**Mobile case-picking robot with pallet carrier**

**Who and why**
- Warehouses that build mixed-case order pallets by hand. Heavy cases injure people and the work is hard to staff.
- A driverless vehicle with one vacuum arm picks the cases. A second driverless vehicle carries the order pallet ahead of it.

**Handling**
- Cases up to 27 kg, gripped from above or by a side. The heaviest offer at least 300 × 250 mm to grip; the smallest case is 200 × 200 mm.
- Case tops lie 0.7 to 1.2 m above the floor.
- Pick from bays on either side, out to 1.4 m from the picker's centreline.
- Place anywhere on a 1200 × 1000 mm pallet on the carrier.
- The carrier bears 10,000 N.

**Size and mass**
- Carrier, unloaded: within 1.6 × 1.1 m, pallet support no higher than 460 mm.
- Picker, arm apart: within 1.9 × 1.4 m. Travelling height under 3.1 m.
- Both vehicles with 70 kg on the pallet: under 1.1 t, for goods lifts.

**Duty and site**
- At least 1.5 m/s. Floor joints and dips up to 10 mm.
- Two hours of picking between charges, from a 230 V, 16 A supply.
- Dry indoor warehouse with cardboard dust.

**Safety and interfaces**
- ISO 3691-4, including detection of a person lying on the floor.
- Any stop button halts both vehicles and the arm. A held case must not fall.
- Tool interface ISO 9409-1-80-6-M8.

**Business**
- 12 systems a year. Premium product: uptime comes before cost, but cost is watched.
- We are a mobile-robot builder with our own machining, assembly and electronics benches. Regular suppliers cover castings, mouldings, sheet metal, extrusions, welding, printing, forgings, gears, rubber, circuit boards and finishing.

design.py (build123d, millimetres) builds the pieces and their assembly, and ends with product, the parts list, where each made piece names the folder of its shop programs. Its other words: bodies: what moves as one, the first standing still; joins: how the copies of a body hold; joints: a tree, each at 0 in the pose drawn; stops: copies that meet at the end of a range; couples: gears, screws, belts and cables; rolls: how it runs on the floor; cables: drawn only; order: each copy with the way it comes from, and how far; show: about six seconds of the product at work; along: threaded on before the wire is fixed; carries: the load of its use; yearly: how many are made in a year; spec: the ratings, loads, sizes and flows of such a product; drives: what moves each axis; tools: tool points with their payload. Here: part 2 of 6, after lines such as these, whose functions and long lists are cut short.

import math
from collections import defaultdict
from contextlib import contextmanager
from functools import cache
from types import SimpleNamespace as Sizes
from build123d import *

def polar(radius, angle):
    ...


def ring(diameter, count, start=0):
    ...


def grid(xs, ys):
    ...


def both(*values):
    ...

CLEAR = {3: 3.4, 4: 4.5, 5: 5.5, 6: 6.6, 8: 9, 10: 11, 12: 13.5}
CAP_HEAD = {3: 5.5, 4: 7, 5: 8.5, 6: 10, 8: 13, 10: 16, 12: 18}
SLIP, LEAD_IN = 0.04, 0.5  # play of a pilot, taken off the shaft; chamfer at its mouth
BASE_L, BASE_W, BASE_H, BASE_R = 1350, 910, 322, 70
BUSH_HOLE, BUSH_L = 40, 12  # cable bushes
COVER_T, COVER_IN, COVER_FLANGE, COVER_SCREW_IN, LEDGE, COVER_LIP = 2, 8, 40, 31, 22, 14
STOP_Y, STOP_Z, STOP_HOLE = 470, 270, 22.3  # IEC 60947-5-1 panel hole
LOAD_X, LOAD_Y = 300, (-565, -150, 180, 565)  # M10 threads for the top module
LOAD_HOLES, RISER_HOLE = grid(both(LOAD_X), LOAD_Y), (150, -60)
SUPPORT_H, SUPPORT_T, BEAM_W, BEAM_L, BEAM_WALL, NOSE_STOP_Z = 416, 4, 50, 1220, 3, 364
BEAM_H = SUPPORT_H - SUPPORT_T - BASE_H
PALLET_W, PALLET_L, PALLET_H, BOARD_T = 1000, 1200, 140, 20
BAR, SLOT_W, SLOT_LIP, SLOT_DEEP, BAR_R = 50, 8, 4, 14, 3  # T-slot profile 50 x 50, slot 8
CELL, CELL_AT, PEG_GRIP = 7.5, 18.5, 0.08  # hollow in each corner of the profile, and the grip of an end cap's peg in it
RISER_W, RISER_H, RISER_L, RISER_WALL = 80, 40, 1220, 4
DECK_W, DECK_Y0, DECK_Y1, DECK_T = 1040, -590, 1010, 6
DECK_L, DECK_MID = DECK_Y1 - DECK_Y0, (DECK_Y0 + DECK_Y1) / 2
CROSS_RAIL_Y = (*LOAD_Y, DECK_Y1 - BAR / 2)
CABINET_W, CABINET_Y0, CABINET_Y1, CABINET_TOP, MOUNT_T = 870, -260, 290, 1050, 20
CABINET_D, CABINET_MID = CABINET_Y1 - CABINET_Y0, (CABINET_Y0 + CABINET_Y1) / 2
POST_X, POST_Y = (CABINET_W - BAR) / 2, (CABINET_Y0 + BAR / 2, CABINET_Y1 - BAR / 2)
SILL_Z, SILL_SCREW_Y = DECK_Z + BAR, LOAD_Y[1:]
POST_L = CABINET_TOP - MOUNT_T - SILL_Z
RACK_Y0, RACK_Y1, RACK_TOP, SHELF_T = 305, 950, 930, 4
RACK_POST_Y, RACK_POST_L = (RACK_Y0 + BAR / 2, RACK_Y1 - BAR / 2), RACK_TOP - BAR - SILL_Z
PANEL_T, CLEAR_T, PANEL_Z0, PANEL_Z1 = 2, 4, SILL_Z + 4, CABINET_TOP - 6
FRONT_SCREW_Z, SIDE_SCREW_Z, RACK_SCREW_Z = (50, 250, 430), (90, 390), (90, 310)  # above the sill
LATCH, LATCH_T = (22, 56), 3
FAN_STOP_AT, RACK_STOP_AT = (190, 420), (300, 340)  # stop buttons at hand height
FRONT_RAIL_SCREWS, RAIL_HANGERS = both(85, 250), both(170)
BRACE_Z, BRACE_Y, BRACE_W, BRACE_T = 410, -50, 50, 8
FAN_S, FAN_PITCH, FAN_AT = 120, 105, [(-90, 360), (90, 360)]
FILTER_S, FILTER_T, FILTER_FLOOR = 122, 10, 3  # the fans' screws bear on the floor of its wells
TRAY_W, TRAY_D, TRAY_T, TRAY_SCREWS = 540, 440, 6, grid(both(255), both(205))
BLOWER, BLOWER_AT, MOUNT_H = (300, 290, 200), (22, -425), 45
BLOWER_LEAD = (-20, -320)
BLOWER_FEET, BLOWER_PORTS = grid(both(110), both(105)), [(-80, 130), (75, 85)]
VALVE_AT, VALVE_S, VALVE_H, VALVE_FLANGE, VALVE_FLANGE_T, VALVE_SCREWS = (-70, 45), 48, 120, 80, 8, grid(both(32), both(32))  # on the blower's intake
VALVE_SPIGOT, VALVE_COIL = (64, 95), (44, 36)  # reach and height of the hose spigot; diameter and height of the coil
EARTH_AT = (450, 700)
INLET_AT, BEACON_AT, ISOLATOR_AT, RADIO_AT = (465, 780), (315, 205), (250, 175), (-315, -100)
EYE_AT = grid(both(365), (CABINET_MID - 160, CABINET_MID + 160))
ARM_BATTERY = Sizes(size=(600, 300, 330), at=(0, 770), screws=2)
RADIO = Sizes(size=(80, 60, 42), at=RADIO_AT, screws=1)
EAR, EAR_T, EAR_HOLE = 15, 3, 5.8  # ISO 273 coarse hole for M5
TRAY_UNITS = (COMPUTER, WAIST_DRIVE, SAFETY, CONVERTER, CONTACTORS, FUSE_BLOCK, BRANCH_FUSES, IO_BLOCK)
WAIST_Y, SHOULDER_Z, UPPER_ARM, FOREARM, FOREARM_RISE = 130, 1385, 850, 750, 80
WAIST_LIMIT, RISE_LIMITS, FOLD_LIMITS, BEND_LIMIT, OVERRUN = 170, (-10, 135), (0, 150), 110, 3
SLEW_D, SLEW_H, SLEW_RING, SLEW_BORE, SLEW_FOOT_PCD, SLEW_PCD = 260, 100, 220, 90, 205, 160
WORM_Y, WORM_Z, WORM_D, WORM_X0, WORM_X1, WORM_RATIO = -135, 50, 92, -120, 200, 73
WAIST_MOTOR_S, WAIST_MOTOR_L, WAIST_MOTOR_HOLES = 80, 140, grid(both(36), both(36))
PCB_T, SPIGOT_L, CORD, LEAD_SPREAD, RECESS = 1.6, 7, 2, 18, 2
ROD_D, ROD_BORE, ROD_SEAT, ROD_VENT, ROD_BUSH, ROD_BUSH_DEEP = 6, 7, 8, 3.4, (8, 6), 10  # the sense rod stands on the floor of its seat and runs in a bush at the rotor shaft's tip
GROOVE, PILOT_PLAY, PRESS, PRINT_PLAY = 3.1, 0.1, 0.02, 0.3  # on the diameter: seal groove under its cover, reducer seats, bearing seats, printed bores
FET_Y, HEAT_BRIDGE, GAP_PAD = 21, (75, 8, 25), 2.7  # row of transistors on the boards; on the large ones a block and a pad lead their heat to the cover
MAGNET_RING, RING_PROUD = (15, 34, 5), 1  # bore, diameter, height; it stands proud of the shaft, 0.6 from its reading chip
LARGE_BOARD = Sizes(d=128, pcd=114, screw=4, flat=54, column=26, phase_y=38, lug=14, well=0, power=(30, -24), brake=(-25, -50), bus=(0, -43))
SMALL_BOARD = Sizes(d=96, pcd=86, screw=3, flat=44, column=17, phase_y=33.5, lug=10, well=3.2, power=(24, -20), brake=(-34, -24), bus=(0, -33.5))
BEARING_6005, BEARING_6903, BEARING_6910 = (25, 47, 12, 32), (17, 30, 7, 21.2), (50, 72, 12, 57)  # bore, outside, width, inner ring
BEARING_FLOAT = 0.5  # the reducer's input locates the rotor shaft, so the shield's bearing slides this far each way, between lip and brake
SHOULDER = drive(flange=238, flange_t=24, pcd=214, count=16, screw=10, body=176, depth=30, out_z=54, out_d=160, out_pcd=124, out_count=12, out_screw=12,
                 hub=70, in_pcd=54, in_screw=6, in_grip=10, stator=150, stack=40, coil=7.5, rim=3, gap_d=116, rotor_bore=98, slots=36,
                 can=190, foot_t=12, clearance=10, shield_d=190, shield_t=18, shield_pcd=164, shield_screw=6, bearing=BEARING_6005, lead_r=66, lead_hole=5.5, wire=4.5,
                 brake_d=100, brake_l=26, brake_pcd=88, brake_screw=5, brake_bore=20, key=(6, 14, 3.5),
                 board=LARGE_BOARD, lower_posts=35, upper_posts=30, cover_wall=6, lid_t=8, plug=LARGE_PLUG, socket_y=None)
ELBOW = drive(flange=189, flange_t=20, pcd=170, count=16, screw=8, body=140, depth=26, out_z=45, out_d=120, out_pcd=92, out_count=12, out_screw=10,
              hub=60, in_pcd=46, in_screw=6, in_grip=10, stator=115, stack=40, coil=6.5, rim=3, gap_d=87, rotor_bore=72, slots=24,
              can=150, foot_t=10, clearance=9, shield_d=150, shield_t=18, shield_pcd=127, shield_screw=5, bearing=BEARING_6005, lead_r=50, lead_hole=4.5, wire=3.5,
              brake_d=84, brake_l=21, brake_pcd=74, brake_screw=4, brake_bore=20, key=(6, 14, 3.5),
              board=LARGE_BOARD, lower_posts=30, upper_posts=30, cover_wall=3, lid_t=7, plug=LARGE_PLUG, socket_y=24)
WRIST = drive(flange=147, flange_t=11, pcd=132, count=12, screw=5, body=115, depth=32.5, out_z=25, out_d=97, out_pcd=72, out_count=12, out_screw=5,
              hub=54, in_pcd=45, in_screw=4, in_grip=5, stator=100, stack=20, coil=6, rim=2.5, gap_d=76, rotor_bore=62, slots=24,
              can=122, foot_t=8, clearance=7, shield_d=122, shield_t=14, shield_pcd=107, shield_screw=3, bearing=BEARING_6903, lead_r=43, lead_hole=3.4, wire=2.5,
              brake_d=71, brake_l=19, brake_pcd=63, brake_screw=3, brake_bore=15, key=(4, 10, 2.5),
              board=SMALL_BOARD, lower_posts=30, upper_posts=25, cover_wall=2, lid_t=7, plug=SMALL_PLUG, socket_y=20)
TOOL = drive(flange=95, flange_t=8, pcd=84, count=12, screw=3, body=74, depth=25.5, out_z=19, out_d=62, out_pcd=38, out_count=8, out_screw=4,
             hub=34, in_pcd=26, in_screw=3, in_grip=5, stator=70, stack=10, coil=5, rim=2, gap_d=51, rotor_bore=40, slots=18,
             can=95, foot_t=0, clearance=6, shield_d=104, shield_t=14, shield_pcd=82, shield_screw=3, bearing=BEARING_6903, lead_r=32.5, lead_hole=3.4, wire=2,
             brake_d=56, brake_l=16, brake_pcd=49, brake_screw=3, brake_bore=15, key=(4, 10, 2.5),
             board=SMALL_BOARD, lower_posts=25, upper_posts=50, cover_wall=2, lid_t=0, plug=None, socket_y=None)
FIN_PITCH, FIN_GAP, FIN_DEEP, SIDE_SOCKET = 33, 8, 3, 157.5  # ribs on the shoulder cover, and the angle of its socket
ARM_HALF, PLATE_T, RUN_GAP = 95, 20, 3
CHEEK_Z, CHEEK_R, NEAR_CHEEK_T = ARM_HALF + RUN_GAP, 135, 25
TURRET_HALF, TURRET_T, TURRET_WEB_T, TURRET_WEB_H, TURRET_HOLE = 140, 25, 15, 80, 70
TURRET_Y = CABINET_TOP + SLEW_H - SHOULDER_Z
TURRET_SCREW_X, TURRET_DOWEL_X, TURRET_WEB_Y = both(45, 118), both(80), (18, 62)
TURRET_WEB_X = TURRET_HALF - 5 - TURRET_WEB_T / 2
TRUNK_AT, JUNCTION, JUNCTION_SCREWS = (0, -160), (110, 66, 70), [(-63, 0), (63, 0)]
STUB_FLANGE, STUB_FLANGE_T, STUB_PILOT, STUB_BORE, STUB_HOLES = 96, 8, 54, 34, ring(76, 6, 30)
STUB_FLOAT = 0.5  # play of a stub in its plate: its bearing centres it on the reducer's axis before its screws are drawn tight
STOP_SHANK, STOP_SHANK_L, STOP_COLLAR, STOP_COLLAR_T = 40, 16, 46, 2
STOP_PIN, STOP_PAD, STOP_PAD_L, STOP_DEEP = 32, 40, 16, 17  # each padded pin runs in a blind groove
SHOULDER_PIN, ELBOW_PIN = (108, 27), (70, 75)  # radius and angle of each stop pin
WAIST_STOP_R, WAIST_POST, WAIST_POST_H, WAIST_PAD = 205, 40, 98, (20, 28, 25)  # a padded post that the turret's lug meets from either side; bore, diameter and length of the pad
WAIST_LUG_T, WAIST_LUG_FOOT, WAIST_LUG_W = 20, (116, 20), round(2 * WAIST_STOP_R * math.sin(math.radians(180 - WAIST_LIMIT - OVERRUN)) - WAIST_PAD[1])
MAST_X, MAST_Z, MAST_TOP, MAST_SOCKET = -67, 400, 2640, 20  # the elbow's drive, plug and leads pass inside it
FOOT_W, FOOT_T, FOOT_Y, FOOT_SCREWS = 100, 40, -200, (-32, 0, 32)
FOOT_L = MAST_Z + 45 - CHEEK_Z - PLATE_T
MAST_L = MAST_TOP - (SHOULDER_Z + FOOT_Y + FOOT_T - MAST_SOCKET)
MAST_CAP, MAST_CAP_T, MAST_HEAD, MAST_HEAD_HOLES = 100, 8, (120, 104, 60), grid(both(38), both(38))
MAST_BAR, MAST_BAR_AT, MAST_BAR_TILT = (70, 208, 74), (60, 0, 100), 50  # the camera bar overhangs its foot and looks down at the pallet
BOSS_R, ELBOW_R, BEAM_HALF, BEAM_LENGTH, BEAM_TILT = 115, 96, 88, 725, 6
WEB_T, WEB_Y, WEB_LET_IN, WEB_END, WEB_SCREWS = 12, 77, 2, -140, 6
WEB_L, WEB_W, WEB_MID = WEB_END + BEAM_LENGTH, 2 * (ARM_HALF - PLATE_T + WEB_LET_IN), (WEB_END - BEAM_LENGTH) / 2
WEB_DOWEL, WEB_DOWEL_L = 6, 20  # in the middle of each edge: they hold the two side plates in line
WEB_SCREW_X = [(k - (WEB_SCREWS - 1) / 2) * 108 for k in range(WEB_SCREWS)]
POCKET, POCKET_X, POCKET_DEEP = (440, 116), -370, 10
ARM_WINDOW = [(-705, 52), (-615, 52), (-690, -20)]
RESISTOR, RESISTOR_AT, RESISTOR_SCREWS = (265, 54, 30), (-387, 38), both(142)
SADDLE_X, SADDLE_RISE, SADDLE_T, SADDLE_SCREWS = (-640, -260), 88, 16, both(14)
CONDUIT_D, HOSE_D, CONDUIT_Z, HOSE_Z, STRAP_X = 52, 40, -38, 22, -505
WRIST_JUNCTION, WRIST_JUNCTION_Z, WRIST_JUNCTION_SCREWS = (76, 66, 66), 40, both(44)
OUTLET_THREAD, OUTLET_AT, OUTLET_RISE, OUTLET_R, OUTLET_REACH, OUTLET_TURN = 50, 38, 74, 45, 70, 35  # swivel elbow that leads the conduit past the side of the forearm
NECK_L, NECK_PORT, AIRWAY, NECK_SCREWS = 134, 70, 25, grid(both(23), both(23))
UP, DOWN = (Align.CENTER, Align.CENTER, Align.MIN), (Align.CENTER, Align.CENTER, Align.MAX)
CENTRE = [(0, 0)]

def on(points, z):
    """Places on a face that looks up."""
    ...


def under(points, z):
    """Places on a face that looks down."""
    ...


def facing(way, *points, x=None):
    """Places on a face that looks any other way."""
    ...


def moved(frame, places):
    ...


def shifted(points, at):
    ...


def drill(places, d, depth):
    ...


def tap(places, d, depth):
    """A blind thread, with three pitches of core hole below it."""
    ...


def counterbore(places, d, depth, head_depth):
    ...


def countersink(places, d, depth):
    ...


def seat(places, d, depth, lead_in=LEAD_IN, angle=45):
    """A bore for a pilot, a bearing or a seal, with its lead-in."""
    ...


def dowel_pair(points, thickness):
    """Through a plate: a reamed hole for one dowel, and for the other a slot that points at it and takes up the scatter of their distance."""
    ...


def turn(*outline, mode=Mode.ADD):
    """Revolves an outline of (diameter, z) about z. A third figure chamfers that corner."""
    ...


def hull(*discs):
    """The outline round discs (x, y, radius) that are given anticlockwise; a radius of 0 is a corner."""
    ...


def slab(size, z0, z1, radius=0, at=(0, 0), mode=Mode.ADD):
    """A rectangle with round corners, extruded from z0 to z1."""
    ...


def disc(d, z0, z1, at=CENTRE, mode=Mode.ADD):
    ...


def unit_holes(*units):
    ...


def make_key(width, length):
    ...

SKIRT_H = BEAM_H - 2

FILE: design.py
def box_tube(width, height, wall, length):
    """Steel hollow section along y, standing on z = 0."""
    with BuildSketch() as section:
        with Locations((0, height / 2)):
            RectangleRounded(width, height, 2 * wall)
            RectangleRounded(width - 2 * wall, height - 2 * wall, wall, mode=Mode.SUBTRACT)
    extrude(Plane.XZ * section.sketch, amount=length / 2, both=True)


@cache
def make_support_beam():
    with BuildPart() as beam:
        box_tube(BEAM_W, BEAM_H, BEAM_WALL, BEAM_L)
        drill(on(grid([0], LOAD_Y), BEAM_H), 20, BEAM_WALL)
        drill(on(grid([0], LOAD_Y), BEAM_WALL), CLEAR[10], BEAM_WALL)
    return beam.part


SKIRT_W, SKIRT_LEG, SKIRT_R = BASE_W - 4, BASE_L / 2 - 2.5, BASE_R - 2


@cache
def make_support_skirt():
    """Half of the skirt: the nose lies on z = 0 and the sides stand up from it."""
    with BuildPart() as skirt:
        with BuildSketch(Plane.XZ):
            with Locations((0, SKIRT_LEG)):
                RectangleRounded(SKIRT_W, 2 * SKIRT_LEG, SKIRT_R)
                RectangleRounded(SKIRT_W - 2 * COVER_T, 2 * (SKIRT_LEG - COVER_T), SKIRT_R - COVER_T, mode=Mode.SUBTRACT)
            Rectangle(SKIRT_W, SKIRT_LEG, align=(Align.CENTER, Align.MIN), mode=Mode.INTERSECT)
        extrude(amount=SKIRT_H / 2, both=True)
        drill(on([(0, NOSE_STOP_Z - BASE_H - 2 - SKIRT_H / 2)], COVER_T), STOP_HOLE, COVER_T)
    return skirt.part


@cache
def make_pallet():
    rows, block = (-1, 0, 1), 100
    with BuildPart() as pallet:
        for row in rows:
            y = row * (PALLET_L - block) / 2
            slab((PALLET_W - 20, block), 0, BOARD_T, 0, (0, y))
            slab((PALLET_W, block), PALLET_H - 2 * BOARD_T, PALLET_H - BOARD_T, 0, (0, y))
            with Locations(*[(k * (PALLET_W - 30 - block) / 2, y, BOARD_T) for k in rows]):
                Box(block, block - 6, PALLET_H - 3 * BOARD_T, align=UP)
        with Locations((0, 0, PALLET_H - BOARD_T)):
            with GridLocations((PALLET_W - 92) / 8, 0, 9, 1):
                Box(92, PALLET_L, BOARD_T, align=UP)
    return pallet.part


@cache
def make_carton(length, width, height):
    with BuildPart() as carton:
        Box(length, width, height, align=UP)
        chamfer(carton.edges(), 3)
        slab((length, 3) if length > width else (3, width), height - 3, height, mode=Mode.SUBTRACT)  # between the flaps
    return carton.part


# ================================================================ deck and cabinet
def profile_section(cells):
    """T-slot profile of one or two cells along y: outline and voids."""
    half, spots = BAR / 2, [(k - (cells - 1) / 2) * BAR for k in range(cells)]
    groove = [(SLOT_W / 2, 0), (SLOT_W / 2, SLOT_LIP), (12, SLOT_LIP), (12, 7), (5, SLOT_DEEP)]
    mouths = [Pos(0, y) * Rot(0, 0, a) * Pos(0, -half) for y in spots for a in (90, 270)] + [Pos(0, spots[0] - half), Pos(0, spots[-1] + half) * Rot(0, 0, 180)]
    with BuildSketch() as section:
        Rectangle(BAR, cells * BAR)
        chamfer(section.vertices(), BAR_R)
        with Locations(*mouths):
            Polygon(*groove, *[(-x, y) for x, y in reversed(groove)], align=None, mode=Mode.SUBTRACT)
        with Locations(*grid(both(CELL_AT), (spots[0] - CELL_AT, spots[-1] + CELL_AT))):
            Rectangle(CELL, CELL, mode=Mode.SUBTRACT)
        if cells > 1:
            quarter = [(22, 10), (15, 10), (15, 9), (8, 15)]
            Polygon(*quarter, *[(-x, y) for x, y in reversed(quarter)], *[(-x, -y) for x, y in quarter], *[(x, -y) for x, y in reversed(quarter)], align=None, mode=Mode.SUBTRACT)
    return section.sketch


def profile(cells, length, tapped=False):
    """A length of it from z = 0 up; tapped: M10 in each core at both ends."""
    extrude(profile_section(cells), amount=length)
    if tapped:
        cores = grid([0], both(BAR / 2) if cells > 1 else [0])
        tap(on(cores, length) + under(cores, 0), 10, 25)


CORE_T = BAR - 2 * SLOT_DEEP


def across(way, zs, d, y=0):
    """Holes through a core from the side; a thread starts at the floor of the slot."""
    start = BAR / 2 if d in CLEAR.values() else CORE_T / 2
    drill(facing(way, *[Vector(0, y, z) + Vector(way) * start for z in zs]), d, 2 * start)


def head_seats(way, zs, d, y=0):
    """Holes for screws whose heads go down through the slot's lips and bear on the core."""
    counterbore(facing(way, *[Vector(0, y, z) + Vector(way) * BAR / 2 for z in zs]), d, BAR, SLOT_DEEP)


@cache
def make_riser():
    with BuildPart() as riser:
        box_tube(RISER_W, RISER_H, RISER_WALL, RISER_L)
        drill(on(grid([0], LOAD_Y), RISER_H), CLEAR[10], RISER_H)
    return riser.part


@cache
def make_deck_rail():
    with BuildPart() as rail:
        profile(2, DECK_L)
        for y in both(BAR / 2):
            head_seats((1, 0, 0), [at - DECK_Y0 for at in CROSS_RAIL_Y], 10, y)
    return rail.part


CROSS_RAIL_L = DECK_W - 2 * BAR


@cache
def make_cross_rail():
    with BuildPart() as rail:
        profile(2, CROSS_RAIL_L, tapped=True)
        drill(facing((0, 1, 0), *[(0, BAR, CROSS_RAIL_L / 2 + x) for x in both(LOAD_X)]), CLEAR[10], 2 * BAR)
        across((0, 1, 0), [CROSS_RAIL_L / 2 + x for x in both(POST_X)], 8, BAR / 2)
    return rail.part


@cache
def make_rail_cap():
    with BuildPart() as cap:
        slab((BAR, 2 * BAR), 0, 3, 2)
        with Locations(*on(grid(both(CELL_AT), both(BAR / 2 + CELL_AT)), 0)):
            Box(CELL + PEG_GRIP, CELL + PEG_GRIP, 8, align=DOWN)  # the pegs are sold with crush ribs
    return cap.part


DECK_PLATE_SCREWS = grid(both(POST_X), (CROSS_RAIL_Y[0], CROSS_RAIL_Y[-1]))
INLET_SCREWS = grid([0], both(62))


@cache
def make_deck_plate():
    with BuildPart() as plate:
        slab((DECK_W - BAR, DECK_L - 10), 0, DECK_T, 6, (0, DECK_MID))
        drill(on(LOAD_HOLES, DECK_T), CLEAR[10], DECK_T)
        drill(on(DECK_PLATE_SCREWS + grid(both(POST_X), SILL_SCREW_Y), DECK_T), CLEAR[8], DECK_T)
        drill(on(shifted(TRAY_SCREWS, (0, CABINET_MID)) + unit_holes(ARM_BATTERY) + shifted(INLET_SCREWS, INLET_AT) + [EARTH_AT], DECK_T), 5, DECK_T)
        drill(on(shifted(BLOWER_FEET, BLOWER_AT), DECK_T), CLEAR[8], DECK_T)
        drill(on([RISER_HOLE, BLOWER_LEAD], DECK_T), BUSH_HOLE, DECK_T)
    return plate.part


@cache
def make_sill():
    with BuildPart() as sill:
        profile(1, RACK_Y1 - CABINET_Y0)
        head_seats((0, -1, 0), [y - CABINET_Y0 for y in POST_Y + RACK_POST_Y], 10)
        head_seats((0, 1, 0), [y - CABINET_Y0 for y in SILL_SCREW_Y], 8)
        across((1, 0, 0), [BRACE_Y - CABINET_Y0], 8)
    return sill.part


@cache
def make_post():
    with BuildPart() as post:
        profile(1, POST_L, tapped=True)
        across((0, 1, 0), FRONT_SCREW_Z, 6)
        across((1, 0, 0), SIDE_SCREW_Z, 6)
        across((1, 0, 0), [BRACE_Z], 8)
    return post.part


@cache
def make_rack_post():
    with BuildPart() as post:
        profile(1, RACK_POST_L, tapped=True)
        across((0, 1, 0), RACK_SCREW_Z, 6)
        across((0, 1, 0), FRONT_SCREW_Z[:2], CLEAR[10])  # ways to the rear panel's screws
    return post.part


@cache
def make_rack_rail():
    with BuildPart() as rail:
        profile(1, RACK_Y1 - RACK_Y0)
        across((0, 1, 0), [y - RACK_Y0 for y in RACK_POST_Y], CLEAR[10])
    return rail.part


FRONT_RAIL_L, SIDE_RAIL_L = CABINET_W - 2 * BAR, CABINET_D - 2 * BAR


@cache
def make_front_rail():
    with BuildPart() as rail:
        profile(1, FRONT_RAIL_L)
        across((0, 1, 0), [FRONT_RAIL_L / 2 + x for x in RAIL_HANGERS], 8)
        across((1, 0, 0), [FRONT_RAIL_L / 2 + x for x in FRONT_RAIL_SCREWS], 6)
    return rail.part


@cache
def make_side_rail():
    with BuildPart() as rail:
        profile(1, SIDE_RAIL_L)
        across((0, 1, 0), [SIDE_RAIL_L / 2 + y for y in RAIL_HANGERS], 8)
    return rail.part


BRACE_RUN, BRACE_RISE = POST_Y[1] - BRACE_Y, BRACE_Z + BAR / 2
BRACE_L = math.hypot(BRACE_RUN, BRACE_RISE)


@cache
def make_brace():
    with BuildPart() as brace:
        with BuildSketch():
            SlotCenterToCenter(BRACE_L, BRACE_W - 6)
        extrude(amount=BRACE_T)
        drill(on(grid(both(BRACE_L / 2), [0]), BRACE_T), CLEAR[8], BRACE_T)
    return brace.part


HANGER_HOLES = grid(RAIL_HANGERS, POST_Y) + grid(both(POST_X), [CABINET_MID + y for y in RAIL_HANGERS])
SLEW_FOOT = ring(SLEW_FOOT_PCD, 8, 22.5)
MOTOR_LEAD_AT, WAIST_POST_AT = (-300, 60), (-WAIST_STOP_R, WAIST_Y)


@cache
def make_mounting_plate():
    with BuildPart() as plate:
        slab((CABINET_W, CABINET_D), 0, MOUNT_T, 3, (0, CABINET_MID))
        countersink(on(grid(both(POST_X), POST_Y), MOUNT_T), 10, MOUNT_T)
        countersink(on(HANGER_HOLES, MOUNT_T), 8, MOUNT_T)
        drill(on(shifted(SLEW_FOOT, (0, WAIST_Y)) + [WAIST_POST_AT], MOUNT_T), CLEAR[12], MOUNT_T)
        drill(on([(0, WAIST_Y)], MOUNT_T), TURRET_HOLE, MOUNT_T)
        drill(on([MOTOR_LEAD_AT], MOUNT_T), BUSH_HOLE, MOUNT_T)
        drill(on(EYE_AT, MOUNT_T), 10, MOUNT_T)
        drill(on([BEACON_AT, ISOLATOR_AT], MOUNT_T), 20, MOUNT_T)
        drill(on(unit_holes(RADIO), MOUNT_T), 5, MOUNT_T)
    return plate.part


PANEL_H, PANEL_MID = PANEL_Z1 - PANEL_Z0, (PANEL_Z0 + PANEL_Z1) / 2 - SILL_Z
FRONT_HOLES = grid(both(POST_X), FRONT_SCREW_Z) + grid(FRONT_RAIL_SCREWS, [POST_L - BAR / 2])
SIDE_HOLES = grid(both((CABINET_D - BAR) / 2), SIDE_SCREW_Z)
RACK_HOLES = grid(both(POST_X), RACK_SCREW_Z)
FAN_HOLES = grid(both(FAN_PITCH / 2), both(FAN_PITCH / 2))
REAR_WAYS = grid(both(30), [70])


@cache
def make_front_panel():
    """Panels have y as the height above the sill."""
    with BuildPart() as panel:
        slab((CABINET_W, PANEL_H), 0, PANEL_T, 3, (0, PANEL_MID))
        drill(on(FRONT_HOLES, PANEL_T), CLEAR[6], PANEL_T)
    return panel.part


@cache
def make_rear_panel():
    with BuildPart() as panel:
        add(make_front_panel())
        drill(on(REAR_WAYS, PANEL_T), BUSH_HOLE, PANEL_T)  # battery leads
        for y in range(400, 450, 14):  # air outlet
            for x in both(80, 240):
                slab((140, 7), 0, PANEL_T, 3, (x, y), Mode.SUBTRACT)
    return panel.part


@cache
def make_fan_panel():
    with BuildPart() as panel:
        slab((CABINET_D, PANEL_H), 0, PANEL_T, 3, (0, PANEL_MID))
        drill(on(SIDE_HOLES, PANEL_T), CLEAR[6], PANEL_T)
        drill(on([FAN_STOP_AT], PANEL_T), STOP_HOLE, PANEL_T)
        for x, y in FAN_AT:
            drill(on(shifted(FAN_HOLES, (x, y)), PANEL_T), CLEAR[4], PANEL_T)
            for rise in range(-44, 45, 11):
                slab((2 * round(math.sqrt(56**2 - rise**2)) - 4, 7), 0, PANEL_T, 3, (x, y + rise), Mode.SUBTRACT)
    return panel.part


@cache
def make_window_panel():
    with BuildPart() as panel:
        slab((CABINET_D, PANEL_H), 0, CLEAR_T, 3, (0, PANEL_MID))
        drill(on(SIDE_HOLES, CLEAR_T), CLEAR[6], CLEAR_T)
    return panel.part


@cache
def make_panel_latch():
    with BuildPart() as latch:
        slab(LATCH, 0, LATCH_T, 10)
        for y in both(18):
            slab((5, 14), LATCH_T, LATCH_T + 9, 2, (0, y))
        drill(on(CENTRE, LATCH_T), CLEAR[6], LATCH_T)
    return latch.part


@cache
def make_rack_panel():
    with BuildPart() as panel:
        slab((CABINET_W, RACK_TOP - SILL_Z - 8), 0, PANEL_T, 3, (0, (RACK_TOP - SILL_Z) / 2))
        drill(on(RACK_HOLES, PANEL_T), CLEAR[6], PANEL_T)
        drill(on([RACK_STOP_AT], PANEL_T), STOP_HOLE, PANEL_T)
    return panel.part


@cache
def make_rack_shelf():
    with BuildPart() as shelf:
        slab((CABINET_W, RACK_Y1 - RACK_Y0), 0, SHELF_T, 3, (0, (RACK_Y0 + RACK_Y1) / 2))
        drill(on(grid(both(POST_X), RACK_POST_Y), SHELF_T), CLEAR[10], SHELF_T)
    return shelf.part


@cache
def make_electronics_tray():
    with BuildPart() as tray:
        slab((TRAY_W, TRAY_D), 0, TRAY_T, 6)
        drill(on(TRAY_SCREWS, TRAY_T), CLEAR[5], TRAY_T)
        drill(on(unit_holes(*TRAY_UNITS), TRAY_T), 5, TRAY_T)
        drill(on(shifted([RISER_HOLE], (0, -CABINET_MID)), TRAY_T), BUSH_HOLE, TRAY_T)
    return tray.part


@cache
def make_fan():
    with BuildPart() as fan:
        slab((FAN_S, FAN_S), 0, 25, 6)
        drill(on(CENTRE, 25), FAN_S - 4, 25)
        disc(42, 2, 25)
        with Locations((0, 0, 23.5)):
            with PolarLocations(39, 4, 45):
                Box(40, 4, 3)
        with PolarLocations(38, 7):
            with Locations(Location((0, 0, 12), (35, 0, 0))):
                Box(36, 24, 1.5)
        for d in range(58, FAN_S - 4, 16):  # rings of the finger guard
            turn((d - 2, 23), (d + 2, 23), (d + 2, 25), (d - 2, 25))
        drill(on(FAN_HOLES, 25), 4, 25)
    return fan.part


@cache
def make_fan_filter():
    """Stands outside the fan panel; its mat is drawn solid."""
    with BuildPart() as guard:
        slab((FILTER_S, FILTER_S), 0, FILTER_T, 6)
        drill(on(FAN_HOLES, FILTER_T), CLEAR[4], FILTER_T)
        drill(on(FAN_HOLES, FILTER_T), 9, FILTER_T - FILTER_FLOOR)
        for rise in range(-44, 45, 11):
            slab((2 * round(math.sqrt(56**2 - rise**2)) - 4, 7), FILTER_T - 2, FILTER_T, 3, (0, rise), Mode.SUBTRACT)
    return guard.part


BLOWER_LEG = 22
VALVE_SEATS = on(shifted(VALVE_SCREWS, VALVE_AT), BLOWER_LEG + BLOWER[2])
BLOWER_FACES = facing((1, 0, 0), *[(BLOWER[0] / 2, y, z) for y, z in BLOWER_PORTS])


@cache
def make_blower():
    """Side-channel blower with its filter and silencer, in a sound hood."""
    length, width, height = BLOWER
    with BuildPart() as blower:
        slab((length, width), BLOWER_LEG, BLOWER_LEG + height, 8)
        chamfer(blower.edges().group_by(Axis.Z)[-1], 4)
        disc(30, 0, BLOWER_LEG, BLOWER_FEET)
        drill(on([VALVE_AT], BLOWER_LEG + height), AIRWAY, 30)
        drill(VALVE_SEATS, 5, 12)
        drill(BLOWER_FACES, 66, 10)
        drill(under(BLOWER_FEET, 0), 8, 16)
    return blower.part


@cache
def make_release_valve():
    """At rest it joins the hose to the blower; its coil shuts the blower off and opens the hose to the silencer."""
    reach, level = VALVE_SPIGOT
    with BuildPart() as valve:
        slab((VALVE_FLANGE, VALVE_FLANGE), 0, VALVE_FLANGE_T, 8)
        slab((VALVE_S, VALVE_S), 0, VALVE_H, 4)
        disc(VALVE_COIL[0], VALVE_H, VALVE_H + VALVE_COIL[1])
        with Locations(*facing((1, 0, 0), (0, 0, level))):
            Cylinder(16, reach, align=UP)
        with Locations(*facing((-1, 0, 0), (0, 0, level / 2))):
            Cylinder(18, 80, align=UP)
        drill(facing((1, 0, 0), (reach, 0, level)), AIRWAY - 1, reach)
        drill(under(CENTRE, 0), AIRWAY, level + 15)
        drill(on(VALVE_SCREWS, VALVE_FLANGE_T), CLEAR[5], VALVE_FLANGE_T)
    return valve.part


@cache
def make_blower_grille():
    with BuildPart() as grille:
        turn((0, -10), (66, -10), (66, 1, 0.5), (54, 1), (54, -2), (42, -2), (42, 1), (32, 1), (32, -2), (18, -2), (18, 1), (0, 1))
    return grille.part


@cache
def make_rubber_mount():
    with BuildPart() as mount:
        turn((0, 0), (50, 0), (50, 4), (42, MOUNT_H / 2), (50, MOUNT_H - 4), (50, MOUNT_H), (8, MOUNT_H), (8, MOUNT_H + 12), (0, MOUNT_H + 12))
        drill(under(CENTRE, 0), 8, 12)
    return mount.part


@cache
def make_inlet():
    """Blue IEC 60309 shore inlet on a surface box."""
    with BuildPart() as inlet:
        slab((50, 140), 0, EAR_T, 6)
        slab((54, 104), 0, 130, 10)
        chamfer(inlet.edges().group_by(Axis.Z)[-1], 6)
        with Locations(Location((20, 0, 85), (0, 110, 0))):
            Cylinder(34, 45, align=UP)
            with Locations((0, 0, 25)):
                Cylinder(28, 20, align=UP, mode=Mode.SUBTRACT)
        drill(on(INLET_SCREWS, EAR_T), CLEAR[5], EAR_T)
    return inlet.part


@cache
def make_beacon_base():
    with BuildPart() as base:
        turn((0, -MOUNT_T), (20, -MOUNT_T), (20, 0), (68, 0), (68, 72, 3), (0, 72))
    return base.part


@cache
def make_beacon_lens():
    with BuildPart() as lens:
        disc(56, 72, 112)
        fillet(lens.edges().group_by(Axis.Z)[-1], 22)
    return lens.part


@cache
def make_isolator():
    with BuildPart() as isolator:
        turn((0, -MOUNT_T), (20, -MOUNT_T), (20, 0), (50, 0), (50, 45, 4), (30, 45), (30, 62), (0, 62))
        slab((14, 58), 62, 92, 6)
    return isolator.part


# ================================================================ waist: a worm slewing drive, sold as a unit
WORM_AXIS = Pos(WORM_X0, WORM_Y, WORM_Z) * Rot(0, 90, 0)  # z runs along the worm from the motor's face
WORM_L = WORM_X1 - WORM_X0
SLEW_HOLES = ring(SLEW_PCD, 8, 22.5)
WAIST_MOTOR_SEATS = moved(WORM_AXIS, under(WAIST_MOTOR_HOLES, 0))


@cache
def make_slew_housing():
    with BuildPart() as housing:
        turn((SLEW_BORE, 0), (SLEW_D, 0), (SLEW_D, 78, 6), (SLEW_BORE, 78))
        with Locations(WORM_AXIS):
            Cylinder(WORM_D / 2, WORM_L - 18, align=UP)
            Box(WORM_D, WORM_D, 18, align=UP)
            with Locations((0, 0, WORM_L - 32)):
                Box(WORM_D, WORM_D, 20, align=UP)
                Cylinder(40, 28, align=UP)
                with PolarLocations(30, 6):
                    Cylinder(5, 32, align=UP)  # bolts of the bearing cap
        with Locations(*facing((0, -1, 0), (0, WORM_Y - WORM_D / 2 + 2, WORM_Z))):
            Cylinder(6, 7, align=UP)  # grease nipple
            Cylinder(3.2, 15, align=UP)
        slab((190, 70), 0, WORM_Z, 10, (0, WORM_Y + 10))
        disc(SLEW_RING + 0.4, 30, SLEW_H, mode=Mode.SUBTRACT)
        disc(SLEW_BORE, 0, 30, mode=Mode.SUBTRACT)
        drill(moved(WORM_AXIS, under(CENTRE, 0)), 48.4, WORM_L - 40)
        drill(moved(WORM_AXIS, under(CENTRE, 0)), 60, 4)
        drill(WAIST_MOTOR_SEATS, 6, 14)
        drill(under(SLEW_FOOT, 0), 12, 24)
    return housing.part


@cache
def make_slew_ring():
    """The worm wheel and its output face; the teeth aren't drawn."""
    with BuildPart() as wheel:
        turn((SLEW_BORE, 30.2), (SLEW_RING, 30.2), (SLEW_RING, SLEW_H, 1), (SLEW_BORE, SLEW_H, 1))
        drill(on(SLEW_HOLES, SLEW_H), 12, 24)
    return wheel.part


@cache
def make_slew_worm():
    with BuildPart() as worm:
        turn((19, 6), (48, 6), (48, WORM_L - 40.2), (0, WORM_L - 40.2), (0, 42), (19, 42))
        slab((6, 6), 6, 42, 0, (9.3, 0), Mode.SUBTRACT)
    return worm.part


@cache
def make_waist_motor_case():
    with BuildPart() as case:
        slab((WORM_D, WORM_D), -10, 0, 8)
        turn((0, -WAIST_MOTOR_L), (WAIST_MOTOR_S, -WAIST_MOTOR_L, 4), (WAIST_MOTOR_S, -100), (74, -100), (74, -94), (WAIST_MOTOR_S, -94), (WAIST_MOTOR_S, -52), (74, -52), (74, -46),
             (WAIST_MOTOR_S, -46), (WAIST_MOTOR_S, 0), (60 - SLIP, 0), (60 - SLIP, 3, 0.5), (0, 3))
        drill(on(CENTRE, 3), 19.2, 20)
        drill(under(WAIST_MOTOR_HOLES, -10), CLEAR[6], 10)
    return case.part


@cache
def make_waist_motor_shaft():
    with BuildPart() as shaft:
        turn((0, -16.8), (19 - SLIP, -16.8), (19 - SLIP, 38, 0.5), (0, 38))
        slab((6, 6), 10, 36, 0, (9, 0))
    return shaft.part


# ================================================================ joint drives, in four sizes
@cache
def make_reducer_housing(size):
    d = DRIVES[size]
    body = d.body - SLIP
    with BuildPart() as housing:
        turn((d.hub + 0.4, -d.depth), (body, -d.depth, 0.8), (body, 0), (d.flange, 0, 0.5), (d.flange, d.flange_t, 0.5), (body, d.flange_t), (body, d.out_z - 3, 0.8),
             (d.out_d + 0.4, d.out_z - 3), (d.out_d + 0.4, 2), (d.hub + 0.4, 2))
        drill(on(d.flange_holes, d.flange_t), CLEAR[d.screw], d.flange_t)
    return housing.part


@cache
def make_reducer_output(size):
    d = DRIVES[size]
    with BuildPart() as output:
        turn((12, 2.2), (d.out_d - SLIP, 2.2), (d.out_d - SLIP, d.out_z, 0.5), (12, d.out_z))
        drill(on(d.output_holes, d.out_z), d.out_screw, 2 * d.out_screw)
    return output.part


@cache
def make_reducer_input(size):
    d = DRIVES[size]
    with BuildPart() as hub:
        turn((12, -d.hub_end), (d.hub - SLIP, -d.hub_end, 0.5), (d.hub - SLIP, 2), (12, 2))
        drill(under(d.input_holes, -d.hub_end), d.in_screw, d.in_grip + 3)
    return hub.part


@cache
def make_motor_housing(size):
    d = DRIVES[size]
    waist, bonded = d.stator - 2 * d.rim + 1, d.stator + 0.05
    foot = [(d.flange, 0, 0.5), (d.flange, -d.foot_t, 0.5), (d.can, -d.foot_t)] if d.foot_t else [(d.can, 0, 0.5)]
    with BuildPart() as housing:
        turn((d.body, 0, LEAD_IN), *foot, (d.can, -d.housing_end, 0.5), (bonded, -d.housing_end, LEAD_IN), (bonded, -d.stack_at), (waist, -d.stack_at), (waist, -d.depth - 1), (d.body, -d.depth - 1))
        if d.foot_t:
            drill(on(d.flange_holes, 0), CLEAR[d.screw], d.foot_t)
        else:
            tap(on(d.flange_holes, 0), d.screw, 9)
        tap(under(d.shield_holes, -d.housing_end), d.shield_screw, 12)
    return housing.part


@cache
def make_stator(size):
    """Its stack stands on z = 0."""
    d = DRIVES[size]
    outer, inner = d.stator - 2 * d.rim, d.gap_d + 2.6
    with BuildPart() as stator:
        turn((d.gap_d, 0), (inner, 0), (inner, -d.coil, 1.5), (outer, -d.coil, 1.5), (outer, 0), (d.stator, 0), (d.stator, d.stack), (outer, d.stack),
             (outer, d.stack + d.coil, 1.5), (inner, d.stack + d.coil, 1.5), (inner, d.stack), (d.gap_d, d.stack))
        with Locations((0, 0, -d.coil), (0, 0, d.stack + d.coil)):
            with PolarLocations((outer + inner) / 4, d.slots):
                Box((outer - inner) / 2 + 2, 1.2, 1.5 * d.coil, mode=Mode.SUBTRACT)  # between the coils
    return stator.part


@cache
def make_rotor(size):
    d = DRIVES[size]
    with BuildPart() as rotor:
        turn((d.rotor_bore, -2), (d.gap_d - 1.2, -2), (d.gap_d - 1.2, d.stack + 2), (d.rotor_bore, d.stack + 2))
        with Locations((0, 0, d.stack / 2)):
            with PolarLocations(d.gap_d / 2, d.slots + 4):
                Box(7, 0.5, d.stack + 4, mode=Mode.SUBTRACT)  # between the magnets
    return rotor.part


def key_place(d):
    """On the floor of the keyway, in the middle of the brake."""
    return facing((1, 0, 0), (d.brake_bore / 2 - d.key[2], 0, -d.brake_at - d.brake_l / 2), x=(0, 0, 1))[0]


@cache
def make_rotor_shaft(size):
    """Of non-magnetic steel, so that it leaves the fields of both encoder magnets alone."""
    d = DRIVES[size]
    journal, _, width, shoulder = d.bearing
    drum, collar, seat_d, tip = d.rotor_bore - 0.03, d.stack_at - 2, d.brake_bore - 0.02, MAGNET_RING[0] - 0.03
    ring_at = MAGNET_RING[2] - RING_PROUD - d.shaft_end
    step = [(seat_d, ring_at, 0.5), (tip, ring_at), (tip, -d.shaft_end, 0.5)] if d.brake_bore > MAGNET_RING[0] else [(seat_d, -d.shaft_end, 0.5)]
    with BuildPart() as shaft:
        turn((ROD_BORE, -d.hub_end), (d.hub, -d.hub_end), (d.hub, 4 - d.hub_end, LEAD_IN), (d.rotor_bore + 4, 4 - d.hub_end, 0.5), (d.rotor_bore + 4, -collar), (drum, -collar),
             (drum, -d.drum_end, 0.5), (shoulder - 2, -d.drum_end), (shoulder - 2, width - d.bearing_end), (journal + 0.01, width - d.bearing_end), (journal + 0.01, -d.brake_at, 0.5),
             (seat_d, -d.brake_at), *step, (ROD_BORE, -d.shaft_end))
        drill(under(CENTRE, -d.shaft_end), ROD_BUSH[0] - 0.2, ROD_BUSH_DEEP + 1)  # drilled past the reamer's end
        drill(under(CENTRE, -d.shaft_end), ROD_BUSH[0], ROD_BUSH_DEEP)
        drill(under(d.input_holes, -d.drum_end), CLEAR[d.in_screw], d.drum_end - d.hub_end)
        add(key_place(d) * make_key(*d.key[:2]), mode=Mode.SUBTRACT)
    return shaft.part


@cache
def make_end_shield(size):
    d = DRIVES[size]
    _, outside, width, _ = d.bearing
    spigot, groove = d.shield_d - 2 * d.cover_wall - 0.1, d.shield_d - 2 * d.cover_wall - GROOVE
    lip = width + BEARING_FLOAT - d.bearing_end
    with BuildPart() as shield:
        turn((outside - 4, -d.shield_at), (d.stator, -d.shield_at, 0.5), (d.stator, -d.housing_end), (d.shield_d, -d.housing_end, 0.5), (d.shield_d, -d.rim_at, 0.5), (spigot, -d.rim_at),
             (spigot, -d.rim_at - 2), (groove, -d.rim_at - 2), (groove, -d.rim_at - 4.7), (spigot, -d.rim_at - 4.7), (spigot, -d.brake_at, 0.8),
             (outside, -d.brake_at, LEAD_IN), (outside, lip), (outside - 4, lip))
        drill(under(d.shield_holes, -d.brake_at), CLEAR[d.shield_screw], d.shield_t)
        drill(under(d.lead_holes, -d.brake_at), d.lead_hole, d.shield_t)
        drill(under(d.brake_holes, -d.brake_at), d.brake_screw, d.shield_t)
        tap(under(d.post_holes, -d.brake_at), d.board.screw, 2 * d.board.screw + 1.5)
    return shield.part


@cache
def make_brake_body(size):
    """Flange, armature and coil of a slim spring-applied brake, on z = 0."""
    d = DRIVES[size]
    hub, room, relief = d.brake_bore + 9, d.brake_pcd - 2 * d.brake_screw - 2, d.bearing[3] + 4
    with BuildPart() as brake:
        turn((relief, 0), (d.brake_d, 0), (d.brake_d, 5.8), (d.brake_d - 2, 5.8), (d.brake_d - 2, 8), (d.brake_d, 8), (d.brake_d, d.brake_l, 0.8), (hub, d.brake_l), (hub, 5.6), (room, 5.6), (room, 2.4), (relief, 2.4))
        drill(on(d.brake_holes, d.brake_l), CLEAR[d.brake_screw], d.brake_l)
    return brake.part


@cache
def make_brake_disc(size):
    d = DRIVES[size]
    hub, lining, (width, _, deep) = d.brake_bore + 8, d.brake_pcd - 2 * d.brake_screw - 3, d.key
    with BuildPart() as rotor:
        turn((d.brake_bore, 1), (hub, 1), (hub, 2.5), (lining, 2.5), (lining, 5.5), (hub, 5.5), (hub, d.brake_l - 1), (d.brake_bore, d.brake_l - 1))
        slab((2 * width, width), 0, d.brake_l, 0, (d.brake_bore / 2 - deep + 0.3, 0), Mode.SUBTRACT)
    return rotor.part


def rod_length(d):
    return ROD_SEAT + d.out_z + d.shaft_end - 3


@cache
def make_sense_rod(size):
    """Brings the output's angle back to the board."""
    with BuildPart() as rod:
        disc(ROD_D, 0, rod_length(DRIVES[size]))
    return rod.part


def driver_board(board):
    with BuildPart() as pcb:
        disc(board.d, 0, PCB_T)
        drill(on([(x, -y) for x, y in ring(board.pcd, 3, 90)], PCB_T), board.screw + 0.2, PCB_T)
        slab((board.d, board.d), 0, PCB_T, 0, (0, board.flat + board.d / 2), Mode.SUBTRACT)
        if board.well:
            drill(on(grid((-board.column, 0, board.column), [board.phase_y]) + grid(both(board.power[0]), [board.power[1]]), PCB_T), board.well, PCB_T)
    return pcb.part


@cache
def make_large_driver_board():
    return driver_board(LARGE_BOARD)


@cache
def make_small_driver_board():
    return driver_board(SMALL_BOARD)


@cache
def make_heat_bridge():
    with BuildPart() as bridge:
        Box(*HEAT_BRIDGE, align=UP)
    return bridge.part


@cache
def make_gap_pad():
    with BuildPart() as pad:
        Box(*HEAT_BRIDGE[:2], GAP_PAD, align=UP)
    return pad.part


def socket_place(d):
    """In the lid; the shoulder's is in the wall. An angled plug points along x."""
    if d.socket_y:
        return facing((0, 0, -1), (0, d.socket_y, -d.lid_end), x=(0, -1, 0))[0]
    return facing((*polar(1, SIDE_SOCKET), 0), (*polar(d.can / 2, SIDE_SOCKET), d.upper_posts / 2 - d.lid_at), x=(*polar(1, SIDE_SOCKET + 90), 0))[0]

@cache
def make_drive_cover(size):
    d = DRIVES[size]
    bore, end = d.shield_d - 2 * d.cover_wall, -d.lid_end
    with BuildPart() as cover:
        turn((0, -d.lid_at), (bore, -d.lid_at), (bore, -d.rim_at, LEAD_IN), (d.shield_d, -d.rim_at, 0.3), (d.shield_d, end, 2), (0, end))
        drill(under(d.post_holes, end), CLEAR[d.board.screw], d.lid_t)
        drill(under(d.post_holes, end), 10, FIN_DEEP)
        drill([socket_place(d)], d.plug.thread, d.lid_t if d.socket_y else d.cover_wall + 3)
        if d is SHOULDER:
            with Locations((0, 0, end)):
                with GridLocations(FIN_PITCH, 0, 4, 1):
                    Box(FIN_GAP, d.can, FIN_DEEP, align=UP, mode=Mode.SUBTRACT)
    return cover.part


DRIVES = {"shoulder": SHOULDER, "elbow": ELBOW, "wrist": WRIST, "tool": TOOL}


def output_seat(d, face, thickness, way, head_depth=0):
    """Where a link is bolted to a reducer's output: a pilot recess, the bolt circle and the seat of the sense rod. way is on or under."""
    back, floor = (under, face - RECESS) if way is on else (on, face + RECESS)
    far = face - thickness if way is on else face + thickness
    seat(way(CENTRE, face), d.out_d, RECESS)
    drill(back(d.output_holes, far), CLEAR[d.out_screw], thickness)
    if head_depth:
        drill(back(d.output_holes, far), CAP_HEAD[d.out_screw] + 1, head_depth)
    drill(way(CENTRE, floor), ROD_D + 0.1, ROD_SEAT)
    drill(way(CENTRE, floor), ROD_VENT, thickness)


def reducer_seat(d, face, thickness, way):
    seat(way(CENTRE, face), d.body + PILOT_PLAY, thickness)
    drill(way(d.flange_holes, face), d.screw, thickness)


def bearing_seat(face, thickness, way):
    seat(way(CENTRE, face), BEARING_6910[1] - PRESS, BEARING_6910[2])
    drill(way(CENTRE, face), BEARING_6910[1] - 6, thickness)


def stub_seat(face, way):
    seat(way(CENTRE, face), STUB_PILOT, PLATE_T)
    drill(way(STUB_HOLES, face), 6, PLATE_T)


def stop_groove(pin, low, high, face, at=(0, 0)):
    radius, angle = pin
    with BuildSketch() as slot:
        SlotArc(CenterArc(at, radius, angle + low - OVERRUN, high - low + 2 * OVERRUN, mode=Mode.PRIVATE), STOP_PAD + 1)
    extrude(Pos(0, 0, face) * slot.sketch, amount=STOP_DEEP, both=True, mode=Mode.SUBTRACT)


@cache
def make_stop_pin():
    """Its collar lies on the plate, at z = 0."""
    shank, tip = STOP_SHANK + 2 * PRESS, STOP_COLLAR_T + STOP_PAD_L
    with BuildPart() as pin:
        turn((0, -STOP_SHANK_L), (shank, -STOP_SHANK_L, 1), (shank, 0), (STOP_COLLAR, 0), (STOP_COLLAR, STOP_COLLAR_T), (STOP_PIN, STOP_COLLAR_T), (STOP_PIN, tip, 1), (0, tip))
    return pin.part


# ================================================================ turret and mast
CHEEK_PLATE_SCREWS = grid(TURRET_SCREW_X, [TURRET_Y + TURRET_T / 2])
CHEEK_DOWELS = grid(TURRET_DOWEL_X, [TURRET_Y + TURRET_T / 2])
CHEEK_WEB_SCREWS = grid(both(TURRET_WEB_X), [TURRET_Y + TURRET_T + y for y in TURRET_WEB_Y])
FOOT_HOLES = grid([MAST_X + x for x in FOOT_SCREWS], [FOOT_Y + FOOT_T / 2])


@cache
def make_turret_plate():
    with BuildPart() as plate:
        slab((2 * TURRET_HALF, 2 * CHEEK_Z), 0, TURRET_T)
        drill(on(CENTRE, TURRET_T), TURRET_HOLE, TURRET_T)
        drill(on(SLEW_HOLES, TURRET_T), CLEAR[12], TURRET_T)
        for side in both(1):
            tap(facing((0, side, 0), *[(x, side * CHEEK_Z, TURRET_T / 2) for x in TURRET_SCREW_X]), 10, 18)
            drill(facing((0, side, 0), *[(x, side * CHEEK_Z, TURRET_T / 2) for x in TURRET_DOWEL_X]), 8, 14)
    return plate.part


def cheek(thickness, outer, way):
    extrude(hull((-TURRET_HALF + 6, TURRET_Y + 7, 6), (TURRET_HALF - 6, TURRET_Y + 7, 6), (0, 0, CHEEK_R)), amount=thickness, dir=(0, 0, 1))
    drill(way(CHEEK_PLATE_SCREWS, outer), CLEAR[10], thickness)
    dowel_pair(CHEEK_DOWELS, thickness)
    drill(way(CHEEK_WEB_SCREWS, outer), CLEAR[8], thickness)


@cache
def make_drive_cheek():
    with BuildPart() as plate:
        cheek(NEAR_CHEEK_T, 0, under)
        reducer_seat(SHOULDER, 0, NEAR_CHEEK_T, under)
        drill(under([TRUNK_AT], 0), BUSH_HOLE, NEAR_CHEEK_T)
        drill(under(shifted(JUNCTION_SCREWS, TRUNK_AT), 0), 5, NEAR_CHEEK_T)
    return plate.part


@cache
def make_bearing_cheek():
    with BuildPart() as plate:
        cheek(PLATE_T, PLATE_T, on)
        stub_seat(PLATE_T, on)
        stop_groove(SHOULDER_PIN, *RISE_LIMITS, 0)
        drill(on(FOOT_HOLES, PLATE_T), CLEAR[10], PLATE_T)
    return plate.part


@cache
def make_turret_web():
    with BuildPart() as web:
        slab((2 * CHEEK_Z, TURRET_WEB_H), 0, TURRET_WEB_T, 0, (0, TURRET_WEB_H / 2))
        slab((80, 36), 0, TURRET_WEB_T, 16, (0, TURRET_WEB_H / 2), Mode.SUBTRACT)
        for side in both(1):
            tap(facing((side, 0, 0), *[(side * CHEEK_Z, y, TURRET_WEB_T / 2) for y in TURRET_WEB_Y]), 8, 18)
    return web.part


WAIST_LUG_SCREWS = TURRET_SCREW_X[:2]


@cache
def make_waist_lug():
    """Shares two of the drive cheek's screws; y runs out from the cheek."""
    half, tip = WAIST_LUG_W / 2, WAIST_STOP_R + 10 - CHEEK_Z - NEAR_CHEEK_T
    width, depth = WAIST_LUG_FOOT
    side = [(width / 2, 0), (width / 2, depth), (30, depth), (half, tip - 32), (half, tip)]
    with BuildPart() as lug:
        with BuildSketch() as outline:
            Polygon(*side, *[(-x, y) for x, y in reversed(side)], align=None)
            fillet(outline.vertices().filter_by(lambda v: v.Y > 0), 3)
        extrude(amount=WAIST_LUG_T)
        drill(facing((0, 1, 0), *[(x, depth, WAIST_LUG_T / 2) for x in WAIST_LUG_SCREWS]), CLEAR[10], depth)
    return lug.part


@cache
def make_waist_post():
    spigot, _, length = WAIST_PAD
    with BuildPart() as post:
        turn((0, 0), (WAIST_POST, 0, 0.5), (WAIST_POST, WAIST_POST_H, 2), (spigot, WAIST_POST_H), (spigot, WAIST_POST_H + length, 1), (0, WAIST_POST_H + length))
        tap(under(CENTRE, 0), 12, 24)
    return post.part


@cache
def make_stub_axle():
    """The bearing finds its own place along the journal, clear of the shoulder, and is bonded there."""
    journal, tip, shoulder = BEARING_6910[0] - SLIP, -PLATE_T - RUN_GAP - BEARING_6910[2], 1 - PLATE_T - RUN_GAP
    with BuildPart() as stub:
        turn((STUB_BORE, tip, 1), (journal, tip, 1), (journal, shoulder), (STUB_PILOT - STUB_FLOAT, shoulder, 0.5), (STUB_PILOT - STUB_FLOAT, 0),
             (STUB_FLANGE, 0, 0.5), (STUB_FLANGE, STUB_FLANGE_T, 1), (STUB_BORE, STUB_FLANGE_T, 1))
        drill(on(STUB_HOLES, STUB_FLANGE_T), CLEAR[6], STUB_FLANGE_T)
    return stub.part


MAST_OUT = MAST_Z - CHEEK_Z - PLATE_T


@cache
def make_mast_foot():
    """y runs out from the cheek."""
    with BuildPart() as foot:
        extrude(hull((-FOOT_W / 2, 0, 0), (FOOT_W / 2, 0, 0), (FOOT_W / 2 - 12, FOOT_L - 12, 12), (12 - FOOT_W / 2, FOOT_L - 12, 12)), amount=FOOT_T, dir=(0, 0, 1))
        slab((BAR + 0.4, BAR + 0.4), FOOT_T - MAST_SOCKET, FOOT_T, BAR_R + 1.2, (0, MAST_OUT), Mode.SUBTRACT)
        drill(on([(0, MAST_OUT)], FOOT_T), CLEAR[10], FOOT_T)
        tap(facing((0, -1, 0), *[(x, 0, FOOT_T / 2) for x in FOOT_SCREWS]), 10, 23)
        tap(on(grid([0], [MAST_OUT / 2 + x for x, _ in JUNCTION_SCREWS]), FOOT_T), 5, 10)
    return foot.part


@cache
def make_mast():
    with BuildPart() as mast:
        profile(1, MAST_L, tapped=True)
    return mast.part


@cache
def make_mast_cap():
    with BuildPart() as cap:
        slab((MAST_CAP, MAST_CAP), 0, MAST_CAP_T, 8)
        countersink(on(CENTRE, MAST_CAP_T), 10, MAST_CAP_T)
        drill(on(MAST_HEAD_HOLES, MAST_CAP_T), CLEAR[5], MAST_CAP_T)
    return cap.part


@cache
def make_mast_camera():
    length, width, height = MAST_HEAD
    bar = Pos(MAST_BAR_AT) * Rot(0, MAST_BAR_TILT, 0)
    with BuildPart() as head:
        slab((length, width), 0, height, 12)
        disc(80, height, MAST_BAR_AT[2])
        with BuildSketch(bar):
            RectangleRounded(*MAST_BAR[:2], 12)
        extrude(amount=MAST_BAR[2] / 2, both=True)
        with Locations(*moved(bar, facing((1, 0, 0), *[(MAST_BAR[0] / 2, y, 0) for y in (-70, 0, 70)]))):
            Cylinder(20, 12, align=UP)
        drill(under(MAST_HEAD_HOLES, 0), 5, 12)
    return head.part


@cache
def make_junction_box(length, width, height, span):
    with BuildPart() as box:
        slab((2 * span + 14, 24), 0, EAR_T, 5)
        slab((length, width), 0, height, 6)
        chamfer(box.edges().group_by(Axis.Z)[-1], 2)
        drill(on(grid(both(span), [0]), EAR_T), CLEAR[5], EAR_T)
    return box.part


OUTLET_SEAT = facing((1, 0, 0), (WRIST_JUNCTION[0] / 2, 0, OUTLET_AT), x=(0, *polar(1, 90 + OUTLET_TURN)))


@cache
def make_wrist_junction_box():
    with BuildPart() as box:
        add(make_junction_box(*WRIST_JUNCTION, WRIST_JUNCTION_SCREWS[1]))
        drill(OUTLET_SEAT, OUTLET_THREAD, 14)
    return box.part


@cache
def make_conduit_elbow():
    """Screwed in at z = 0; the conduit leaves along x."""
    bore, body = CONDUIT_D - 10, CONDUIT_D + 2
    with BuildPart() as elbow:
        with BuildLine(Plane.XZ) as path:
            FilletPolyline((0, 0), (0, OUTLET_RISE), (OUTLET_REACH, OUTLET_RISE), radius=OUTLET_R)
        with BuildSketch():
            Circle(body / 2)
            Circle(bore / 2, mode=Mode.SUBTRACT)
        sweep(path=path.line)
        turn((bore, -12), (OUTLET_THREAD, -12), (OUTLET_THREAD, 0), (body + 4, 0), (body + 4, 14, 1), (bore, 14))
        with Locations(*facing((1, 0, 0), (OUTLET_REACH, 0, OUTLET_RISE))):
            Cylinder(body / 2 + 3, 20, align=DOWN)
            Cylinder(bore / 2, 20, align=DOWN, mode=Mode.SUBTRACT)
    return elbow.part


# ================================================================ upper arm
BEAM = Pos(UPPER_ARM, 0) * Rot(0, 0, -BEAM_TILT)
AT_ELBOW = Pos(UPPER_ARM, 0)
WEB_HOLES, WEB_DOWELS = grid([WEB_MID + x for x in WEB_SCREW_X], both(WEB_Y)), grid([WEB_MID], both(WEB_Y))
RESISTOR_HOLES = shifted(grid(RESISTOR_SCREWS, [0]), RESISTOR_AT)


def at_elbow(way):
    return lambda points, z: moved(AT_ELBOW, way(points, z))


def arm_plate(outer, way):
    """What the two side plates share; the shoulder's axis is at the origin, and outer is the z of the outer face."""
    with BuildSketch() as outline:
        with Locations(BEAM * Pos(-BEAM_LENGTH / 2, 0)):
            SlotCenterToCenter(BEAM_LENGTH, 2 * BEAM_HALF)
        with Locations(BEAM * Pos(-BEAM_LENGTH, -BEAM_HALF / 2)):
            Rectangle(BOSS_R, BEAM_HALF)
        Circle(BOSS_R)
        with Locations(AT_ELBOW):
            Circle(ELBOW_R)
        fillet(outline.vertices().filter_by(lambda v: min(abs(Vector(v).length - BOSS_R), abs((Vector(v) - AT_ELBOW.position).length - ELBOW_R)) < 0.01 and abs(v.Y) > 0.01), 30)
        with BuildSketch(mode=Mode.PRIVATE) as window:
            Polygon(*reversed(ARM_WINDOW), align=None)
            fillet(window.vertices(), 9)
        add(BEAM * window.sketch, mode=Mode.SUBTRACT)
    extrude(outline.sketch, amount=PLATE_T)
    for size, at, radius, depth in [(POCKET, (POCKET_X, 0), 16, POCKET_DEEP)] + [((WEB_L + 14, WEB_T + 0.1), (WEB_MID, y), WEB_T / 2 - 0.5, WEB_LET_IN) for y in both(WEB_Y)]:
        with BuildSketch() as pocket:
            with Locations(BEAM * Pos(*at)):
                RectangleRounded(*size, radius)
        extrude(Pos(0, 0, PLATE_T - outer) * pocket.sketch, amount=depth, both=True, mode=Mode.SUBTRACT)
    counterbore(moved(BEAM, way(WEB_HOLES, outer)), 6, PLATE_T, 6.5)
    drill(moved(BEAM, way(WEB_DOWELS, outer)), WEB_DOWEL, PLATE_T)


@cache
def make_shoulder_plate():
    """The side plate that the shoulder drives."""
    with BuildPart() as plate:
        arm_plate(0, under)
        output_seat(SHOULDER, 0, PLATE_T, under)
        stub_seat(0, at_elbow(under))
        stop_groove(ELBOW_PIN, -FOLD_LIMITS[1], -FOLD_LIMITS[0], PLATE_T, (UPPER_ARM, 0))
        drill(moved(BEAM, under(RESISTOR_HOLES, 0)), 5, PLATE_T)
    return plate.part


@cache
def make_elbow_plate():
    """The side plate that carries the elbow's drive."""
    with BuildPart() as plate:
        arm_plate(PLATE_T, on)
        bearing_seat(PLATE_T, PLATE_T, on)
        reducer_seat(ELBOW, PLATE_T, PLATE_T, at_elbow(on))
        seat(on([polar(*SHOULDER_PIN)], PLATE_T), STOP_SHANK, PLATE_T)
    return plate.part


SADDLE_HOLES = grid([x - WEB_MID for x in SADDLE_X], SADDLE_SCREWS)


@cache
def make_arm_web(saddles):
    with BuildPart() as web:
        slab((WEB_L, WEB_W), 0, WEB_T)
        slab((WEB_L - 40, WEB_W - 56), 0, WEB_T / 2, 16, mode=Mode.SUBTRACT)
        for side in both(1):
            tap(facing((0, side, 0), *[(x, side * WEB_W / 2, WEB_T / 2) for x in WEB_SCREW_X]), 6, 16)
            drill(facing((0, side, 0), (0, side * WEB_W / 2, WEB_T / 2)), WEB_DOWEL, WEB_DOWEL_L / 2)
        if saddles:
            drill(on(SADDLE_HOLES, WEB_T), CLEAR[4], WEB_T)
    return web.part


@cache
def make_saddle():
    """Guides conduit and hose; y runs across the arm."""
    eyes = [(-CONDUIT_Z, CONDUIT_D + 6), (-HOSE_Z, HOSE_D + 6)]
    with BuildPart() as saddle:
        with BuildSketch(Plane.YZ):
            Polygon((-30, 0), (30, 0), (36, SADDLE_RISE), (-20, SADDLE_RISE), align=None)
            for y, d in eyes:
                with Locations((y, SADDLE_RISE)):
                    Circle(d / 2 + 5)
            for y, d in eyes:
                with Locations((y, SADDLE_RISE)):
                    Circle(d / 2, mode=Mode.SUBTRACT)
        extrude(amount=SADDLE_T / 2, both=True)
        drill(under(grid([0], SADDLE_SCREWS), 0), 3.4, 22)
    return saddle.part


@cache
def make_resistor():
    length, width, height = RESISTOR
    with BuildPart() as resistor:
        with BuildSketch(Plane.YZ) as section:
            Trapezoid(width, height, 80, align=(Align.CENTER, Align.MIN))
            fillet(section.vertices().group_by(Axis.Y)[-1], 10)
            with Locations((-10, height)):
                Rectangle(4, 8, mode=Mode.SUBTRACT)
        extrude(amount=length / 2, both=True)
        slab((length + 36, 30), 0, EAR_T, 5)
        drill(on(grid(RESISTOR_SCREWS, [0]), EAR_T), CLEAR[5], EAR_T)
    return resistor.part
